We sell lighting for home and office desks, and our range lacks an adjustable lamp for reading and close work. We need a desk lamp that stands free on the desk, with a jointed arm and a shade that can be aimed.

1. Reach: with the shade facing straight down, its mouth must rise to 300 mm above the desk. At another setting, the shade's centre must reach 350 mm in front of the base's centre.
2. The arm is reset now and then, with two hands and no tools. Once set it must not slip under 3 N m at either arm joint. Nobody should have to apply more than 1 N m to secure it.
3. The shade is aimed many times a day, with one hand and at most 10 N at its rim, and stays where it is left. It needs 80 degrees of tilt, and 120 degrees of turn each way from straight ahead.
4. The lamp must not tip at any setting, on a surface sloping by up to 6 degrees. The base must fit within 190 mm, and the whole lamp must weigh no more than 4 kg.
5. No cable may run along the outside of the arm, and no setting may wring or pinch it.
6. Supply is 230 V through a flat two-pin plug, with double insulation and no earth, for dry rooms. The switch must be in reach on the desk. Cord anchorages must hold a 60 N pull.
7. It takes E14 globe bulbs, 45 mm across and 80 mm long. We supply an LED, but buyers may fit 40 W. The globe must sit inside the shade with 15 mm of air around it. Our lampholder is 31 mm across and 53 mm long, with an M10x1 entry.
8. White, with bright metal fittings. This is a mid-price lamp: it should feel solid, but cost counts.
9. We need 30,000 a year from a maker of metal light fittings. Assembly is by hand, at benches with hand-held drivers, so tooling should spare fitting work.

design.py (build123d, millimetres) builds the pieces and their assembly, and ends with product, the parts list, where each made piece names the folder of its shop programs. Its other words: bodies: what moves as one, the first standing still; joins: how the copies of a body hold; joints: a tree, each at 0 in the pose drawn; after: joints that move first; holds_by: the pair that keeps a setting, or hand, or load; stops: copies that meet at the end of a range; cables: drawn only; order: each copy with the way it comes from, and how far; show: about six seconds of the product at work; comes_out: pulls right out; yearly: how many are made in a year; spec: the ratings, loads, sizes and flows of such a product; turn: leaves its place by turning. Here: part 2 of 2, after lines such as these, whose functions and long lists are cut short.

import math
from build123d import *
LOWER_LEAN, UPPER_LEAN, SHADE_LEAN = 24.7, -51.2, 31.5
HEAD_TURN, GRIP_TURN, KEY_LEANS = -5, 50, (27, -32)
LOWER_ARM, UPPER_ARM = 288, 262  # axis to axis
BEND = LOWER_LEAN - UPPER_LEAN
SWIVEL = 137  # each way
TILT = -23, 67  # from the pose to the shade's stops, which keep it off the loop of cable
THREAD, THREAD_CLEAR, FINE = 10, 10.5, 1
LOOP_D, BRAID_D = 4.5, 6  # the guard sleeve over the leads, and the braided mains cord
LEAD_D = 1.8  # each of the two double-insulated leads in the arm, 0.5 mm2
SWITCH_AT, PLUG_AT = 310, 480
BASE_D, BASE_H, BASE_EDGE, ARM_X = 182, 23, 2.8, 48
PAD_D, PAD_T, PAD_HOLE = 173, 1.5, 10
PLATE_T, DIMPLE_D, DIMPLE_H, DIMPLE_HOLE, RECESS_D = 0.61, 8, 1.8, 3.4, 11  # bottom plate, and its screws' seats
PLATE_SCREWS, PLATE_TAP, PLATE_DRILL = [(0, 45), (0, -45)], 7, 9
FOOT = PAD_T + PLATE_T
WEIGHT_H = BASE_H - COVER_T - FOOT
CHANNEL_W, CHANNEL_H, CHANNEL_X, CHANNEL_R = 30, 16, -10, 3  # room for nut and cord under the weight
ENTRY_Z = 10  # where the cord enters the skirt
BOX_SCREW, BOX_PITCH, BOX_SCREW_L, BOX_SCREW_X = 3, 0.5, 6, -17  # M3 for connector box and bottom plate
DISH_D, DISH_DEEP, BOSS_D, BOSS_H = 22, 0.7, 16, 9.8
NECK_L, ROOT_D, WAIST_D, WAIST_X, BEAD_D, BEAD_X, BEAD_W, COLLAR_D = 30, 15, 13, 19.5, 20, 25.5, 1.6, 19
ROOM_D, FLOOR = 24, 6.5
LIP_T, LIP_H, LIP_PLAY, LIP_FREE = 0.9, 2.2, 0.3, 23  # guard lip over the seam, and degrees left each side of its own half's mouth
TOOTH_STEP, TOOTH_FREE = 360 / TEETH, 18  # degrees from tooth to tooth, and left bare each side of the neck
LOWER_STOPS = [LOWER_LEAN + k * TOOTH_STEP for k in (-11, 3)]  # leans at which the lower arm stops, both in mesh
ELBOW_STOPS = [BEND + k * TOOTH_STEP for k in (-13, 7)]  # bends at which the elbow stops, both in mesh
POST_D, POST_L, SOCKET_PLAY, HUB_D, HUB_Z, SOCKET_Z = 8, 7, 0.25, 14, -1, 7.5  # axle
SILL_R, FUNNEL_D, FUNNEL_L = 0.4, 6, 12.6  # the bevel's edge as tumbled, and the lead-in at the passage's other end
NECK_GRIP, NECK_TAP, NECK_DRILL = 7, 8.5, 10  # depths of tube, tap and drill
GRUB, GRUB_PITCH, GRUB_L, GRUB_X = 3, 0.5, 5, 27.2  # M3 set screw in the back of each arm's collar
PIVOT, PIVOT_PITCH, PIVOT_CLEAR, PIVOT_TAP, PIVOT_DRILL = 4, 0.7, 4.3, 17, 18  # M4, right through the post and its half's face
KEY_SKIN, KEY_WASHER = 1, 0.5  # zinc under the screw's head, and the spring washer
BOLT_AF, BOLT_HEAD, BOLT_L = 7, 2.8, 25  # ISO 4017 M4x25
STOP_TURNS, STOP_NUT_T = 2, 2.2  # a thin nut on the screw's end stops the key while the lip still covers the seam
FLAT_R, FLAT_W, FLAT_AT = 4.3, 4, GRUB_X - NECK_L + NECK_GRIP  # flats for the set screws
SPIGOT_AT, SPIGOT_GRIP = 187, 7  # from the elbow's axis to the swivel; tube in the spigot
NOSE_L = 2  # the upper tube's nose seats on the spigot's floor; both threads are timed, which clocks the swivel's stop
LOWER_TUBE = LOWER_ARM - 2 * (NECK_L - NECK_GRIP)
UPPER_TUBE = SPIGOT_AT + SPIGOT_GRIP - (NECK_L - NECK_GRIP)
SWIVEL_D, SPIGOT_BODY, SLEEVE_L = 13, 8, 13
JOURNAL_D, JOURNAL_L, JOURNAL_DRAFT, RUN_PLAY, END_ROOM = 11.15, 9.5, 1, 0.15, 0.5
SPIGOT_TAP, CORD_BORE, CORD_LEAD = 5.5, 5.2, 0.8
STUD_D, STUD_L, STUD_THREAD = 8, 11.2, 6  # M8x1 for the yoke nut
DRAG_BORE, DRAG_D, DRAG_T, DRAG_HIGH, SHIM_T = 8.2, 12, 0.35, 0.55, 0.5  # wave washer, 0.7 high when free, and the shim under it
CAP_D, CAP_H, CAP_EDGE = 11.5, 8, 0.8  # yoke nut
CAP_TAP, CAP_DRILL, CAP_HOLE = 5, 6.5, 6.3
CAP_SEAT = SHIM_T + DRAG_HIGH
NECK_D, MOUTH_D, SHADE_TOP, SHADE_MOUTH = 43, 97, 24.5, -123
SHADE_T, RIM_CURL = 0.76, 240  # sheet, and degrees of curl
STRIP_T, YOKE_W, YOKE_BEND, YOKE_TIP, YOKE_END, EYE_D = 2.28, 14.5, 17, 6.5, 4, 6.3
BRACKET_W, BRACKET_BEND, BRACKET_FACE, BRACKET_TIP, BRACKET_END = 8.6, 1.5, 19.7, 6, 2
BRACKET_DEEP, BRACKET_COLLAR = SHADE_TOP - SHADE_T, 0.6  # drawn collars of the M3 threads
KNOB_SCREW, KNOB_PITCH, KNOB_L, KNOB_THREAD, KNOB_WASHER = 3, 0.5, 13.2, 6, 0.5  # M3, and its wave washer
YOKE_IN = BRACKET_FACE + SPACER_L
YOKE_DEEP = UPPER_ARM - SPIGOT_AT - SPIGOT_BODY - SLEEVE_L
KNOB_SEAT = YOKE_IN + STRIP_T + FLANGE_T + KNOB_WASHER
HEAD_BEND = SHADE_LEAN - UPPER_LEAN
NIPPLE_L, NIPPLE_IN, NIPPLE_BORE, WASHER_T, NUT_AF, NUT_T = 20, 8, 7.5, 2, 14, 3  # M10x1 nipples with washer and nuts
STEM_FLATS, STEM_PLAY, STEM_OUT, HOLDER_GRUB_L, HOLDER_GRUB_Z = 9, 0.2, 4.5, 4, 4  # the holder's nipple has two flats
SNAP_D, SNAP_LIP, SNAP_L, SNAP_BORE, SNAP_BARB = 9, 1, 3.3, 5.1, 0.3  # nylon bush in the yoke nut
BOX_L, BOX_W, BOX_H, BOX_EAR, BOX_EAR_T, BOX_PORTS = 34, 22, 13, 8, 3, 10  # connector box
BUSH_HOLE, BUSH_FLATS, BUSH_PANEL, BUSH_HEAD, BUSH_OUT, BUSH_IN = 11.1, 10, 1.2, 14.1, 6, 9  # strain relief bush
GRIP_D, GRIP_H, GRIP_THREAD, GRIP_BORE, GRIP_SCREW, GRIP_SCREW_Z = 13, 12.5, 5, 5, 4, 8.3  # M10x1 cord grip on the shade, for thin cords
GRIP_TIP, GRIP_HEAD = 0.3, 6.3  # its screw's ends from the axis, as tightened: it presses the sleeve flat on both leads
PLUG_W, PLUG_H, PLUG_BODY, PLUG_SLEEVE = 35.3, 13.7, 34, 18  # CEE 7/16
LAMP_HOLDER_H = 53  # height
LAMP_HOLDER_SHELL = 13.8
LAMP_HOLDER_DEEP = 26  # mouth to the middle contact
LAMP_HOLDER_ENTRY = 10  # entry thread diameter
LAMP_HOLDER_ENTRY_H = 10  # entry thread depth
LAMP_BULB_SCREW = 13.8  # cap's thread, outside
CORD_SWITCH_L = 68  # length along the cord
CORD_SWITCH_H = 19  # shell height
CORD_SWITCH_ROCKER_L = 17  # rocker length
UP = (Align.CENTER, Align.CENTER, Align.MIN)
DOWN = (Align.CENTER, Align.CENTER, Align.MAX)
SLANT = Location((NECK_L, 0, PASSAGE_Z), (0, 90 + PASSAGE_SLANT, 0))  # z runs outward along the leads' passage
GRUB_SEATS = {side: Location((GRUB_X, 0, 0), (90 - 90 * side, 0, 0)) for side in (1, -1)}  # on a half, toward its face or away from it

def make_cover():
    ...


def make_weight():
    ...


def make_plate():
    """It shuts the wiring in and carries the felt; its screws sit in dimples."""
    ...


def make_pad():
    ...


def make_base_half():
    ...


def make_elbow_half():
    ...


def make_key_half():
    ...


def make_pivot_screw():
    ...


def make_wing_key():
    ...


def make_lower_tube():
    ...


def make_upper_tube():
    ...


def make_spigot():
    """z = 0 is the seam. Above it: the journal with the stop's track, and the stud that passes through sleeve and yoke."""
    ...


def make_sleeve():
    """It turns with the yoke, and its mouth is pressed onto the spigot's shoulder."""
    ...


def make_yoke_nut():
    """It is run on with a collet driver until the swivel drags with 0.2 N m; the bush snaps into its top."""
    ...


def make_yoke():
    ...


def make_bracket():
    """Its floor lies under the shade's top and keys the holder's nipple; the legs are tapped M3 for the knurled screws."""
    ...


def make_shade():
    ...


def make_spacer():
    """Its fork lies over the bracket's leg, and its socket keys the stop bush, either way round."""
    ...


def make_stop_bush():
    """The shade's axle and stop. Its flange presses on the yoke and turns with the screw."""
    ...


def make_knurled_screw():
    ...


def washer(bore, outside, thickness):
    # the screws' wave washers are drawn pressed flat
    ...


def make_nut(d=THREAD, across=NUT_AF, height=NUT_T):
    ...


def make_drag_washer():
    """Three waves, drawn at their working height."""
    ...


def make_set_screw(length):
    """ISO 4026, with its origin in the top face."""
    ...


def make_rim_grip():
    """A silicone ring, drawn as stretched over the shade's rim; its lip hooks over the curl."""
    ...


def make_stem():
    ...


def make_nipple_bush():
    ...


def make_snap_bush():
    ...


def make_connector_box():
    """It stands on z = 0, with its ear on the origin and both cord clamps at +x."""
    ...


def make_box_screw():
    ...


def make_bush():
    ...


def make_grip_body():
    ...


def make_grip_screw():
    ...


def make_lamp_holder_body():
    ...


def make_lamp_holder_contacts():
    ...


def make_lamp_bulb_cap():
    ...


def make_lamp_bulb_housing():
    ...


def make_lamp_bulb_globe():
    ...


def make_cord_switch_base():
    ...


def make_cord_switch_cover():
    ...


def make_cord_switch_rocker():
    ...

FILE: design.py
def make_plug():
    with BuildPart() as plug:
        for z, width, height in ((0, PLUG_W, PLUG_H), (18, PLUG_W, PLUG_H), (PLUG_BODY, 17, 10)):
            with BuildSketch(Plane.XY.offset(z)):
                w, h = width / 2, height / 2
                Polygon((-w, 0), (4.6 - w, -h), (w - 4.6, -h), (w, 0), (w - 4.6, h), (4.6 - w, h), align=None)
        loft(ruled=True)
        with Locations((0, 0, PLUG_BODY)):
            Cone(4.8, 4, PLUG_SLEEVE, align=UP)
        with GridLocations(18.6, 0, 2, 1):
            Cylinder(2, 19, align=DOWN)
    return plug.part


# Places: each frame has z along its arm and y along the knuckle axes
SHOULDER = Location((ARM_X, 0, BASE_H + NECK_L))
LOWER = SHOULDER * Rot(0, LOWER_LEAN, 0)
ELBOW = LOWER * Pos(0, 0, LOWER_ARM)
UPPER = ELBOW * Rot(0, UPPER_LEAN - LOWER_LEAN, 0)
SEAM_AT = UPPER * Pos(0, 0, SPIGOT_AT + SPIGOT_BODY)
SLEEVE = SEAM_AT * Rot(0, 0, HEAD_TURN)
YOKE = SLEEVE * Pos(0, 0, SLEEVE_L)
SHADE = YOKE * Pos(0, 0, YOKE_DEEP) * Rot(0, HEAD_BEND, 0)
FAR, NEAR, FLIP = Rot(-90, 0, 0), Rot(90, 0, 0), Rot(180, 0, 0)
BASE_HALF, ELBOW_HALF = SHOULDER * FAR * Rot(0, 0, 90), UPPER * FAR * Rot(0, 0, -90)
KEY_HALVES = LOWER * NEAR * Rot(0, 0, 90), ELBOW * NEAR * Rot(0, 0, -90)
KEYS = [Location(knuckle.position, (0, lean - 90, 0)) * NEAR * Pos(0, 0, BOSS_H + KEY_WASHER) for knuckle, lean in zip((SHOULDER, ELBOW), KEY_LEANS)]
COLLARS = [half * GRUB_SEATS[side] for half, side in zip((*KEY_HALVES, ELBOW_HALF), (-1, -1, 1))]
NIPPLE = Pos(ARM_X, 0, BASE_H + NIPPLE_IN - NIPPLE_L)
UNDER_WEIGHT = Pos(ARM_X, 0, FOOT + CHANNEL_H) * FLIP
BOX = Pos(BOX_SCREW_X, 0, FOOT + CHANNEL_H) * FLIP
CAP = SEAM_AT * Pos(0, 0, SLEEVE_L + STRIP_T + CAP_SEAT)
BUSH = Plane((BASE_D / 2, 0, ENTRY_Z), (0, 1, 0), (1, 0, 0)).location
GRIP = SHADE * Pos(0, 0, SHADE_TOP) * Rot(0, 0, GRIP_TURN)
BRACKET = SHADE * Pos(0, 0, BRACKET_DEEP) * FLIP
HOLDER = BRACKET * Pos(0, 0, STRIP_T + NUT_T)
BULB = HOLDER * Pos(0, 0, LAMP_HOLDER_H - LAMP_HOLDER_DEEP)
EYES = SHADE * NEAR, SHADE * FAR
CORD_RUN = Pos(BASE_D / 2 + 64, 30, 0) * Rot(0, 0, -42)  # the cord lies along x of this frame
SWITCH = CORD_RUN * Pos(SWITCH_AT, 0, 0)
PLUG = CORD_RUN * Plane((PLUG_AT, 0, PLUG_H / 2), (0, 1, 0), (-1, 0, 0)).location

if __name__ == "__main__":
    key_half, wing_key, pivot_screw, knurled_screw = make_key_half(), make_wing_key(), make_pivot_screw(), make_knurled_screw()
    key_washer, wave_washer, spacer, stop_bush = washer(4.3, 9, KEY_WASHER), washer(3.2, 7, KNOB_WASHER), make_spacer(), make_stop_bush()
    nut, stop_nut, box_screw, set_screw = make_nut(), make_nut(PIVOT, BOLT_AF, STOP_NUT_T), make_box_screw(), make_set_screw(GRUB_L)
    assembly = Compound(children=[
        Pos(0, 0, FOOT) * make_weight(),  # Weight-1
        Pos(0, 0, 0) * make_cover(),  # Base cover-1
        Pos(0, 0, PAD_T) * make_plate(),  # Bottom plate-1
        Pos(0, 0, 0) * make_pad(),  # Pad-1
        *[Pos(x, y, PAD_T + DIMPLE_H) * FLIP * box_screw for x, y in PLATE_SCREWS],  # Plate screw
        NIPPLE * washer(NIPPLE_BORE, THREAD, NIPPLE_L),  # Nipple-1
        NIPPLE * make_nipple_bush(),  # Nipple bush-1
        UNDER_WEIGHT * washer(THREAD_CLEAR, 20, WASHER_T),  # Base washer-1
        UNDER_WEIGHT * Pos(0, 0, WASHER_T) * nut,  # Base nut-1
        BUSH * make_bush(),  # Strain relief bush-1
        BOX * make_connector_box(),  # Connector box-1
        BOX * Pos(0, 0, BOX_EAR_T) * box_screw,  # Box screw-1
        BASE_HALF * make_base_half(),  # Base half-1
        ELBOW_HALF * make_elbow_half(),  # Elbow half-1
        *[place * key_half for place in KEY_HALVES],  # Key half
        *[place * Pos(0, 0, BOSS_H) * key_washer for place in KEY_HALVES],  # Key spring washer
        *[place * wing_key for place in KEYS],  # Wing key
        *[place * Pos(0, 0, KEY_SKIN) * pivot_screw for place in KEYS],  # Pivot screw
        *[place * Pos(0, 0, -2 * BOSS_H - KEY_WASHER - STOP_TURNS * PIVOT_PITCH) * FLIP * stop_nut for place in KEYS],  # Stop nut
        LOWER * Pos(0, 0, NECK_L - NECK_GRIP) * make_lower_tube(),  # Lower tube-1
        UPPER * Pos(0, 0, NECK_L - NECK_GRIP) * make_upper_tube(),  # Upper tube-1
        *[collar * Pos(0, 0, FLAT_R + GRUB_L) * set_screw for collar in COLLARS],  # Set screw
        SEAM_AT * make_spigot(),  # Swivel spigot-1
        SLEEVE * make_sleeve(),  # Swivel sleeve-1
        YOKE * make_yoke(),  # Yoke-1
        YOKE * Pos(0, 0, STRIP_T) * washer(DRAG_BORE, DRAG_D, SHIM_T),  # Swivel shim-1
        CAP * Pos(0, 0, -DRAG_HIGH) * make_drag_washer(),  # Swivel wave washer-1
        CAP * make_yoke_nut(),  # Yoke nut-1
        CAP * Pos(0, 0, CAP_H) * make_snap_bush(),  # Yoke bush-1
        SHADE * make_shade(),  # Shade-1
        SHADE * make_rim_grip(),  # Rim grip-1
        BRACKET * make_bracket(),  # Holder bracket-1

        *[eye * Pos(0, 0, BRACKET_FACE) * spacer for eye in EYES],  # Spacer
        *[eye * Pos(0, 0, YOKE_IN + STRIP_T) * FLIP * stop_bush for eye in EYES],  # Stop bush
        *[eye * Pos(0, 0, KNOB_SEAT - KNOB_WASHER) * wave_washer for eye in EYES],  # Wave washer
        *[eye * Pos(0, 0, KNOB_SEAT) * knurled_screw for eye in EYES],  # Knurled screw
        GRIP * make_grip_body(),  # Cord grip-1
        GRIP * make_grip_screw(),  # Cord grip screw-1
        BRACKET * Pos(0, 0, -SHADE_T - STEM_OUT) * make_stem(),  # Holder nipple-1
        BRACKET * Pos(0, 0, STRIP_T) * nut,  # Holder nut-1
        HOLDER * Location((STEM_FLATS / 2 + HOLDER_GRUB_L, 0, HOLDER_GRUB_Z), (0, 90, 0)) * make_set_screw(HOLDER_GRUB_L),  # Holder set screw-1
        HOLDER * make_lamp_holder_body(),  # Lamp holder-1
        HOLDER * make_lamp_holder_contacts(),  # Lamp holder contacts-1
        BULB * make_lamp_bulb_cap(),  # Bulb cap-1
        BULB * make_lamp_bulb_housing(),  # Bulb housing-1
        BULB * make_lamp_bulb_globe(),  # Bulb globe-1
        SWITCH * make_cord_switch_base(),  # Switch base-1
        SWITCH * make_cord_switch_cover(),  # Switch cover-1
        SWITCH * make_cord_switch_rocker(),  # Switch rocker-1
        PLUG * make_plug(),  # Plug-1
    ])


def at(frame, x=0, y=0, z=0):
    return [round(v, 3) for v in (frame * Pos(x, y, z)).position]


def way(frame, x=0, y=0, z=0):
    return [round(v, 5) for v in (frame * Pos(x, y, z)).position - frame.position]


def via(body, frame, point, heading):
    return [body, at(frame, *point), way(frame, *heading)]


def round_hub(body, half, angle, z, inward):
    """The sleeve's place between hub and lip, at an angle from that half's neck."""
    return via(body, half * Rot(0, 0, angle), ((HUB_D + ROOM_D) / 4, 0, z), (0, -inward, -inward * (0.3 if z else 0.6)))


def through_neck(body, half, inward):
    """The sleeve's way along the slanting passage of a half, and out of its bevelled mouth."""
    points = [via(body, half, (NECK_L - NECK_GRIP + 3, 0, 0.1), (-inward, 0, 0.2 * inward)), via(body, half * SLANT, (0, 0, -FUNNEL_L), (0, 0, -inward)),
              via(body, half, ((ROOM_D + LIP_T) / 2, 0, LIP_H + LOOP_D / 2 + 0.05), (-inward, -0.1 * inward, -0.1 * inward)), round_hub(body, half, -LIP_FREE, 3.1, inward)]
    return points[::inward]


def lead(side):
    """One of the two leads, side by side in the guard sleeve."""
    return {"d": LEAD_D, "finish": "white plastic", "through": [[body, [x, round(y + side * LEAD_D / 2, 3), z], heading] for body, (x, y, z), heading in WAY_UP]}


def thread(male, d, pitch, start, end):
    return {"male": male, "d": d, "pitch": pitch, "from": start, "to": end}


def made(folder, material, finish, *threads):
    return {"folder": folder, "material": material, "finish": finish, **({"threads": threads} if threads else {})}


def unit(name, material, finish, grams, *threads):
    return {"bought": name, "material": material, "finish": finish, "grams": grams, **({"threads": threads} if threads else {})}


def tube_threads(length, top, nose=0):
    return thread(True, THREAD, FINE, [0, 0, 0], [0, 0, NECK_GRIP]), thread(True, THREAD, FINE, [0, 0, length - nose], [0, 0, length - top])


def grub_thread(side):
    return thread(False, GRUB, GRUB_PITCH, [GRUB_X, 0, side * COLLAR_D / 2], [GRUB_X, 0, side * THREAD / 2])

def put(*copies, side=(0, 0, 1), travel=40):
    return {"put": list(copies), "from": list(side), "travel": travel}


WORLD = Location()
WHITE = "#f2f3f4 paint"
NECK_THREAD = thread(False, THREAD, FINE, [NECK_L, 0, 0], [NECK_L - NECK_TAP, 0, 0])
POST_THREAD = thread(False, PIVOT, PIVOT_PITCH, [0, 0, -POST_L], [0, 0, BOSS_H])
LAMP_NUT = unit("thin panel nut M10x1, hexagon 14, 3 thick, brass", "brass", "nickel", 2.5, thread(False, THREAD, FINE, [0, 0, 0], [0, 0, NUT_T]))
GRIP_UNIT = "female cord grip M10 x 1, thread 5 mm, cord 2.5 to 4.8 mm, nylon"
HOLDER_UNIT = "E14 lamp holder with M10x1 entry, 250 V, 2 A, 40 W, with two double-insulated FEP leads 0.5 mm2 x 0.9 m, in a 4.5 mm silicone-glass guard sleeve from end to end"
BULB_UNIT = "lamp bulb G45 E14, LED 4.9 W, 470 lm, 230 V"
SWITCH_UNIT = "in-line cord switch, 2 A 250 V, single-pole, round cord"
FRONT, BACK, BELOW = (0, -1, 0), (0, 1, 0), (0, 0, -1)
SLACK, LIFT = 360, PIVOT_PITCH  # one turn of a key lets the teeth pass
LOOP = [via("upper arm", CAP, (0, 0, CAP_H + SNAP_LIP), (0, 0, 1)),
        via("yoke", YOKE, (25, 0, 19), (1, 0, 0.1)), via("head", SHADE, (36, 0, 53), (-0.5, 0, 1)), via("head", SHADE, (13, 0, 60), (-1, 0, -0.5)),
        via("head", GRIP, (0, 0, GRIP_H), (0, 0, -1)), via("head", HOLDER, (0, 0, LAMP_HOLDER_ENTRY_H), (0, 0, 1))]
# The sleeve is clamped in the connector box and the cord grip. Between them it slides, and the knuckles draw on this bow in the base
BOW = [via("base", BOX, (BOX_L, BOX_PORTS / 2, BOX_H / 2), (1, 0, 0)),
       *[via("base", Pos(ARM_X, 0, FOOT + LOOP_D / 2 + 1), point, heading) for point, heading in (((6, -11.5, 0), (1, 0, 0)), ((13, -5.5, 0), (0, 1, 0)), ((6, 0, 0), (-1, 0, 0)))]]
WAY_UP = [*BOW, via("base", NIPPLE, (0, 0, 0), (0, 0, 1)), via("base", NIPPLE, (0, 0, NIPPLE_IN + 2), (0, 0, 1)),
          *through_neck("base", BASE_HALF, 1), round_hub("base", BASE_HALF, LOWER_LEAN / 2 - 90, 0, 1), *through_neck("lower arm", KEY_HALVES[0], -1),
          via("lower arm", LOWER, (0, 0, NECK_L + 5), (0, 0, 1)), via("lower arm", ELBOW, (0, 0, -NECK_L - 5), (0, 0, 1)),
          *through_neck("lower arm", KEY_HALVES[1], 1), round_hub("lower arm", KEY_HALVES[1], BEND / 2 - 90, 0, 1), *through_neck("upper arm", ELBOW_HALF, -1),
          via("upper arm", UPPER, (0, 0, NECK_L + 5), (0, 0, 1)), via("upper arm", SEAM_AT, (0, 0, -SPIGOT_BODY - 10), (0, 0, 1)), *LOOP]

product = {
    "name": "Adjustable desk lamp",
    "yearly": 30000,
    "pieces": {
        "Weight": made("weight", "cast iron", "black paint", thread(False, BOX_SCREW, BOX_PITCH, [BOX_SCREW_X, 0, CHANNEL_H], [BOX_SCREW_X, 0, WEIGHT_H]),
                       *[thread(False, BOX_SCREW, BOX_PITCH, [x, y, DIMPLE_H], [x, y, DIMPLE_H + PLATE_TAP]) for x, y in PLATE_SCREWS]),
        "Bottom plate": made("plate", "galvanised steel DX51D", "zinc steel"),
        "Base cover": made("cover", "steel DC01", WHITE),
        "Pad": made("pad", "felt", "dark grey felt"),
        "Base half": made("base_half", "zinc", "chrome", NECK_THREAD, POST_THREAD),
        "Elbow half": made("elbow_half", "zinc", "chrome", NECK_THREAD, POST_THREAD, grub_thread(1)),
        "Key half": made("key_half", "zinc", "chrome", NECK_THREAD, grub_thread(-1)),
        "Wing key": made("wing_key", "zinc", "chrome"),
        "Lower tube": made("lower_tube", "mild steel S235", WHITE, *tube_threads(LOWER_TUBE, NECK_GRIP)),
        "Upper tube": made("upper_tube", "mild steel S235", WHITE, *tube_threads(UPPER_TUBE, SPIGOT_GRIP, NOSE_L)),
        "Swivel spigot": made("spigot", "brass C360", "chrome", thread(False, THREAD, FINE, [0, 0, -SPIGOT_BODY], [0, 0, SPIGOT_TAP - SPIGOT_BODY]),
                              thread(True, STUD_D, FINE, [0, 0, JOURNAL_L + STUD_L], [0, 0, JOURNAL_L + STUD_L - STUD_THREAD])),
        "Swivel sleeve": made("sleeve", "zinc", "chrome"),
        "Yoke nut": made("yoke_nut", "brass C360", "chrome", thread(False, STUD_D, FINE, [0, 0, 0], [0, 0, CAP_TAP])),
        "Yoke": made("yoke", "steel DC01", WHITE),
        "Shade": made("shade", "aluminium 3003-H14", WHITE),
        "Rim grip": unit("moulded silicone grip ring for a 97 mm rolled rim", "silicone", "white plastic", 10),
        "Holder bracket": made("bracket", "steel DC01", "zinc steel", *[thread(False, KNOB_SCREW, KNOB_PITCH, [0, side * BRACKET_FACE, BRACKET_DEEP], [0, side * (BRACKET_FACE - STRIP_T - BRACKET_COLLAR), BRACKET_DEEP]) for side in (1, -1)]),
        "Spacer": made("spacer", "zinc", "chrome"),
        "Stop bush": made("stop_bush", "zinc", "chrome"),
        "Knurled screw": made("knurled_screw", "cold-heading steel C10C", "nickel", thread(True, KNOB_SCREW, KNOB_PITCH, [0, 0, -KNOB_L], [0, 0, KNOB_THREAD - KNOB_L])),
        "Pivot screw": {"bought": "ISO4017 M4x25"},
        "Stop nut": unit("thin hexagon nut M4, 7 across, 2.2 thick, zinc plated steel", "zinc steel", "zinc steel", 0.5, thread(False, PIVOT, PIVOT_PITCH, [0, 0, 0], [0, 0, STOP_NUT_T])),
        "Key spring washer": {"bought": "DIN137 M4"},
        "Set screw": {"bought": "ISO4026 M3x5"},
        "Holder set screw": {"bought": "ISO4026 M3x4"},
        "Wave washer": {"bought": "DIN137 M3"},
        "Swivel wave washer": unit("wave spring washer 8.2 x 12 x 0.35, for 8 mm shaft, free height 0.7, 70 N at 0.55", "spring steel", "bright steel", 0.17),
        "Swivel shim": unit("shim ring 8.2 x 12 x 0.5, stainless steel", "stainless steel 304", "stainless steel", 0.24),
        "Base washer": {"bought": "ISO7089 M10"},
        "Base nut": LAMP_NUT,
        "Holder nut": LAMP_NUT,
        "Nipple": unit("threaded lamp tube M10x1 x 20, zinc plated steel", "zinc steel", "zinc steel", 3.8, thread(True, THREAD, FINE, [0, 0, 0], [0, 0, NIPPLE_L])),
        "Holder nipple": unit("threaded lamp tube M10x1 x 20 with two flats, 9 across, bore 7, zinc plated steel", "zinc steel", "zinc steel", 4.2, thread(True, THREAD, FINE, [0, 0, 0], [0, 0, NIPPLE_L])),
        "Nipple bush": unit("barbed push-in nylon cable bush for M10x1 lamp tube", "pa6", "white plastic", 0.2),
        "Yoke bush": unit("nylon snap bush for a 6.3 hole, bore 5.1, panel 1.5", "pa6", "black plastic", 0.1),
        "Connector box": unit("insulated connector box, 2 screw terminals and 2 cord clamps, 250 V 2.5 A, class II", "pa6", "white plastic", 9),
        "Box screw": {"bought": "ISO7045 M3x6"},
        "Plate screw": {"bought": "ISO7045 M3x6"},
        "Strain relief bush": unit("strain relief bushing, hole 11.1 x 10, round cord 6", "pa6", "black plastic", 1.2),
        "Cord grip": unit(GRIP_UNIT, "pa6", "black plastic", 1.2, thread(False, THREAD, FINE, [0, 0, 0], [0, 0, GRIP_THREAD]), thread(False, GRIP_SCREW, 0.7, [GRIP_D / 2, 0, GRIP_SCREW_Z], [GRIP_BORE / 2, 0, GRIP_SCREW_Z])),
        "Cord grip screw": unit(GRIP_UNIT, "pa6", "black plastic", 0.1, thread(True, GRIP_SCREW, 0.7, [GRIP_HEAD, 0, GRIP_SCREW_Z], [GRIP_TIP, 0, GRIP_SCREW_Z])),
        "Lamp holder": unit(HOLDER_UNIT, "pbt, glass-filled", "white plastic", 15, thread(False, THREAD, FINE, [0, 0, 0], [0, 0, LAMP_HOLDER_ENTRY_H]),
                            thread(False, GRUB, GRUB_PITCH, [LAMP_HOLDER_ENTRY / 2 + 3, 0, HOLDER_GRUB_Z], [LAMP_HOLDER_ENTRY / 2, 0, HOLDER_GRUB_Z])),
        "Lamp holder contacts": unit(HOLDER_UNIT, "brass", "brass", 4, thread(False, LAMP_HOLDER_SHELL, 2.82, [0, 0, 45], [0, 0, 31])),
        "Bulb cap": unit(BULB_UNIT, "brass, nickel-plated", "nickel", 3, thread(True, LAMP_BULB_SCREW, 2.82, [0, 0, 6], [0, 0, 19])),
        "Bulb housing": unit(BULB_UNIT, "pbt over aluminium", "white plastic", 11.5),
        "Bulb globe": unit(BULB_UNIT, "pc", "opal white", 6.5),
        "Switch base": unit(SWITCH_UNIT, "pc", "white plastic", 9.1),
        "Switch cover": unit(SWITCH_UNIT, "pc", "white plastic", 5.6),
        "Switch rocker": unit(SWITCH_UNIT, "pc", "white plastic", 1.7),
        "Plug": unit("European flat mains plug 2.5 A on 1.5 m of textile-braided double-insulated cord 2 x 0.75 mm2", "pvc", "black plastic", 96),
    },
    "bodies": {
        "base": [],
        "lower key": ["Wing key-1", "Pivot screw-1", "Stop nut-1"],
        "lower arm": ["Key half-1", "Key half-2", "Lower tube-1", "Key spring washer-1", "Key spring washer-2", "Set screw-1", "Set screw-2"],
        "upper arm": ["Elbow half-1", "Set screw-3", "Upper tube-1", "Swivel spigot-1", "Swivel wave washer-1", "Yoke nut-1", "Yoke bush-1"],
        "elbow key": ["Wing key-2", "Pivot screw-2", "Stop nut-2"],
        "yoke": ["Swivel sleeve-1", "Yoke-1", "Swivel shim-1"],
        "head": ["Shade-1", "Rim grip-1", "Holder bracket-1", "Spacer-1", "Spacer-2", "Stop bush-1", "Stop bush-2", "Wave washer-1", "Wave washer-2", "Cord grip-1", "Cord grip screw-1",
                 "Holder nipple-1", "Holder nut-1", "Holder set screw-1", "Lamp holder-1", "Lamp holder contacts-1", "Bulb cap-1", "Bulb housing-1", "Bulb globe-1"],
        "knob 1": ["Knurled screw-1"],
        "knob 2": ["Knurled screw-2"],
        "rocker": ["Switch rocker-1"],
    },
    "joins": [
        ["Pad-1", "Bottom plate-1", "glue"], ["Strain relief bush-1", "Base cover-1", "snap"], ["Nipple bush-1", "Nipple-1", "press"], ["Yoke bush-1", "Yoke nut-1", "snap"], ["Rim grip-1", "Shade-1", "snap"],
        ["Wing key-1", "Pivot screw-1", "overmould"], ["Wing key-2", "Pivot screw-2", "overmould"],
        # the glue below is thread lock
        ["Stop nut-1", "Pivot screw-1", "glue"], ["Stop nut-2", "Pivot screw-2", "glue"],
        ["Nipple-1", "Base half-1", "glue"], ["Base nut-1", "Nipple-1", "glue"], ["Lower tube-1", "Key half-1", "glue"], ["Lower tube-1", "Key half-2", "glue"],
        ["Upper tube-1", "Elbow half-1", "glue"], ["Upper tube-1", "Swivel spigot-1", "glue"], ["Yoke nut-1", "Swivel spigot-1", "glue"], ["Cord grip-1", "Holder nipple-1", "glue"],
    ],
    "joints": [
        {"name": "lower key", "type": "screw", "on": "base", "moves": "lower key", "at": at(SHOULDER), "axis": FRONT, "pitch": PIVOT_PITCH, "range": [0, STOP_TURNS * 360]},
        {"name": "shoulder", "type": "turn-slide", "on": "base", "moves": "lower arm", "at": at(SHOULDER), "axis": FRONT, "range": {"slide": [0, LIFT], "turn": [LOWER_LEAN - lean for lean in LOWER_STOPS[::-1]]},
         "after": {"lower key": SLACK, "shoulder.slide": LIFT}, "holds_by": ["Base half-1", "Key half-1"]},
        {"name": "elbow", "type": "turn-slide", "on": "lower arm", "moves": "upper arm", "at": at(ELBOW), "axis": BACK, "range": {"slide": [0, LIFT], "turn": [BEND - bend for bend in ELBOW_STOPS[::-1]]},
         "after": {"elbow key": SLACK, "elbow.slide": LIFT}, "holds_by": ["Elbow half-1", "Key half-2"]},
        {"name": "elbow key", "type": "screw", "on": "upper arm", "moves": "elbow key", "at": at(ELBOW), "axis": FRONT, "pitch": PIVOT_PITCH, "range": [0, STOP_TURNS * 360]},
        {"name": "swivel", "type": "hinge", "on": "upper arm", "moves": "yoke", "at": at(SEAM_AT), "axis": way(UPPER, z=1), "range": [-SWIVEL - HEAD_TURN, SWIVEL - HEAD_TURN], "holds_by": ["Swivel wave washer-1", "Swivel shim-1"]},
        {"name": "tilt", "type": "hinge", "on": "yoke", "moves": "head", "at": at(SHADE), "axis": way(SHADE, y=1), "range": TILT, "holds_by": ["Stop bush-1", "Yoke-1"]},
        *[{"name": f"knob {n}", "type": "screw", "on": "head", "moves": f"knob {n}", "at": at(SHADE), "axis": way(eye, z=1), "pitch": KNOB_PITCH, "range": [0, 7 * 360], "comes_out": True} for n, eye in enumerate(EYES, 1)],
        {"name": "switch", "type": "hinge", "on": "base", "moves": "rocker", "at": at(SWITCH, z=CORD_SWITCH_H - 0.2 * CORD_SWITCH_ROCKER_L), "axis": way(SWITCH, y=1), "range": [0, 16]},
    ],
    "stops": [
        *[{"joint": "shoulder.turn", "at": LOWER_LEAN - lean, "between": ["Key half-1", "Base half-1"]} for lean in LOWER_STOPS],
        *[{"joint": "elbow.turn", "at": BEND - bend, "between": ["Elbow half-1", "Key half-2"]} for bend in ELBOW_STOPS],
        *[{"joint": "swivel", "at": angle - HEAD_TURN, "between": ["Swivel sleeve-1", "Swivel spigot-1"]} for angle in (-SWIVEL, SWIVEL)],
        *[{"joint": "tilt", "at": angle, "between": ["Stop bush-1", "Yoke-1"]} for angle in TILT],
    ],
    # Class II, with no earth: two cores run from the plug through switch and connector box to the holder, double-insulated all the way.
    "cables": [
        {"d": BRAID_D, "finish": "grey fabric", "through": [via("base", PLUG, (0, 0, PLUG_BODY + PLUG_SLEEVE), (0, 0, 1)), via("base", SWITCH, (CORD_SWITCH_L / 2 - 9, 0, CORD_SWITCH_H / 2), (-1, 0, 0))]},
        {"d": BRAID_D, "finish": "grey fabric", "through": [
            via("base", SWITCH, (9 - CORD_SWITCH_L / 2, 0, CORD_SWITCH_H / 2), (-1, 0, 0)),
            *[via("base", CORD_RUN, (x, y, BRAID_D / 2), (-1, 0, 0)) for x, y in ((220, 0), (137, 11), (80, -9), (0, 0))],
            via("base", BUSH, (0, 0, BUSH_OUT), (0, 0, -1)), via("base", BUSH, (0, 0, -BUSH_IN), (0, 0, -1)),
            via("base", WORLD, (ARM_X, CHANNEL_W / 2 - BRAID_D, FOOT + BRAID_D / 2 + 1), (-1, 0, 0)), via("base", BOX, (BOX_L, -BOX_PORTS / 2, BOX_H / 2), (-1, 0, 0))]},
        lead(1), lead(-1),
        {"d": LOOP_D, "finish": "#7d6e60 plastic", "through": WAY_UP},  # the guard sleeve over both leads
    ],

    # the sleeved leads are drawn in while the knuckles are open, and wired before the box is closed
    "order": [
        put("Weight-1"), put("Base cover-1"), put("Strain relief bush-1", side=(1, 0, 0)),
        {"group": "foot", "steps": [put("Base half-1"), put("Nipple-1", side=BELOW)]}, put("@foot"),
        put("Base washer-1", side=BELOW), put("Base nut-1", side=BELOW), put("Nipple bush-1", side=BELOW),
        put("Connector box-1", side=BELOW), put("Box screw-1", side=BELOW),
        {"group": "lower arm", "steps": [put("Lower tube-1"), put("Key half-1", side=way(LOWER, z=-1)), put("Key half-2", side=way(LOWER, z=1)), put("Set screw-1", "Set screw-2", side=BACK)]},
        {"group": "upper arm", "steps": [put("Upper tube-1"), put("Swivel spigot-1", side=way(UPPER, z=1)), put("Elbow half-1", side=way(UPPER, z=-1)), put("Set screw-3", side=BACK)]},
        *[{"group": f"key {n}", "steps": [put(f"Pivot screw-{n}"), put(f"Wing key-{n}", side=FRONT)]} for n in (1, 2)],
        put("@lower arm", side=FRONT), put("Key spring washer-1", side=FRONT), put("@key 1", side=FRONT), put("Stop nut-1", side=BACK),
        put("@upper arm", side=BACK), put("Key spring washer-2", side=FRONT), put("@key 2", side=FRONT), put("Stop nut-2", side=BACK),
        *[put(copy, side=way(UPPER, z=1)) for copy in ("Swivel sleeve-1", "Yoke-1", "Swivel shim-1", "Swivel wave washer-1", "Yoke nut-1", "Yoke bush-1")],
        {"group": "holder", "steps": [
            put("Holder nipple-1"), put("Holder nut-1", side=way(SHADE, z=-1)), put("Lamp holder-1", "Lamp holder contacts-1", side=way(SHADE, z=-1)),
            put("Holder set screw-1", side=way(HOLDER, x=1)), put("Holder bracket-1", side=way(SHADE, z=1))]},
        {"group": "head", "steps": [
            put("Shade-1"), put("Rim grip-1", side=way(SHADE, z=-1)), put("@holder", side=way(SHADE, z=-1), travel=160), put("Cord grip-1", "Cord grip screw-1", side=way(SHADE, z=1)),
            *[put(f"Spacer-{n}", side=way(eye, z=1)) for n, eye in enumerate(EYES, 1)]]},
        put("@head", side=way(UPPER, z=1), travel=100), *[put(f"Stop bush-{n}", side=way(eye, z=1)) for n, eye in enumerate(EYES, 1)],
        *[{"group": f"screw {n}", "steps": [put(f"Knurled screw-{n}"), put(f"Wave washer-{n}", side=side)]} for n, side in ((1, way(SHADE, y=1)), (2, way(SHADE, y=-1)))],
        put("@screw 1", side=way(SHADE, y=-1)), put("@screw 2", side=way(SHADE, y=1)),
        put("Switch base-1", "Switch cover-1", "Switch rocker-1"), put("Plug-1"),
        put("Bottom plate-1", side=BELOW), put("Pad-1", side=BELOW), put("Plate screw-1", "Plate screw-2", side=BELOW),
        put("Bulb cap-1", "Bulb housing-1", "Bulb globe-1", side=way(SHADE, z=-1), travel=130),
    ],
    "show": [
        {"move": {"switch": 16}, "seconds": 0.3}, {"light": True, "seconds": 0.4},
        {"move": {"lower key": SLACK, "elbow key": SLACK}, "seconds": 0.6}, {"move": {"shoulder.slide": LIFT, "elbow.slide": LIFT}, "seconds": 0.1},
        {"move": {"shoulder.turn": 7 * TOOTH_STEP, "elbow.turn": 2 * TOOTH_STEP}, "seconds": 1.5},
        {"move": {"shoulder.slide": 0, "elbow.slide": 0}, "seconds": 0.1}, {"move": {"lower key": 0, "elbow key": 0}, "seconds": 0.6},
        {"move": {"tilt": 45}, "seconds": 1}, {"move": {"swivel": 45}, "seconds": 0.8}, {"move": {"swivel": 0}, "seconds": 0.8},
    ],
    "spec": {"volts": 230, "watts": 4.9, "ip": 20, "mates": [["Base half-1", "M10x1"]],
             "loads": [{"joint": "shoulder.turn", "newton_metres": 3}, {"joint": "elbow.turn", "newton_metres": 3}, {"joint": "swivel", "newton_metres": 1.2}, {"joint": "tilt", "newtons": 10}]},
}
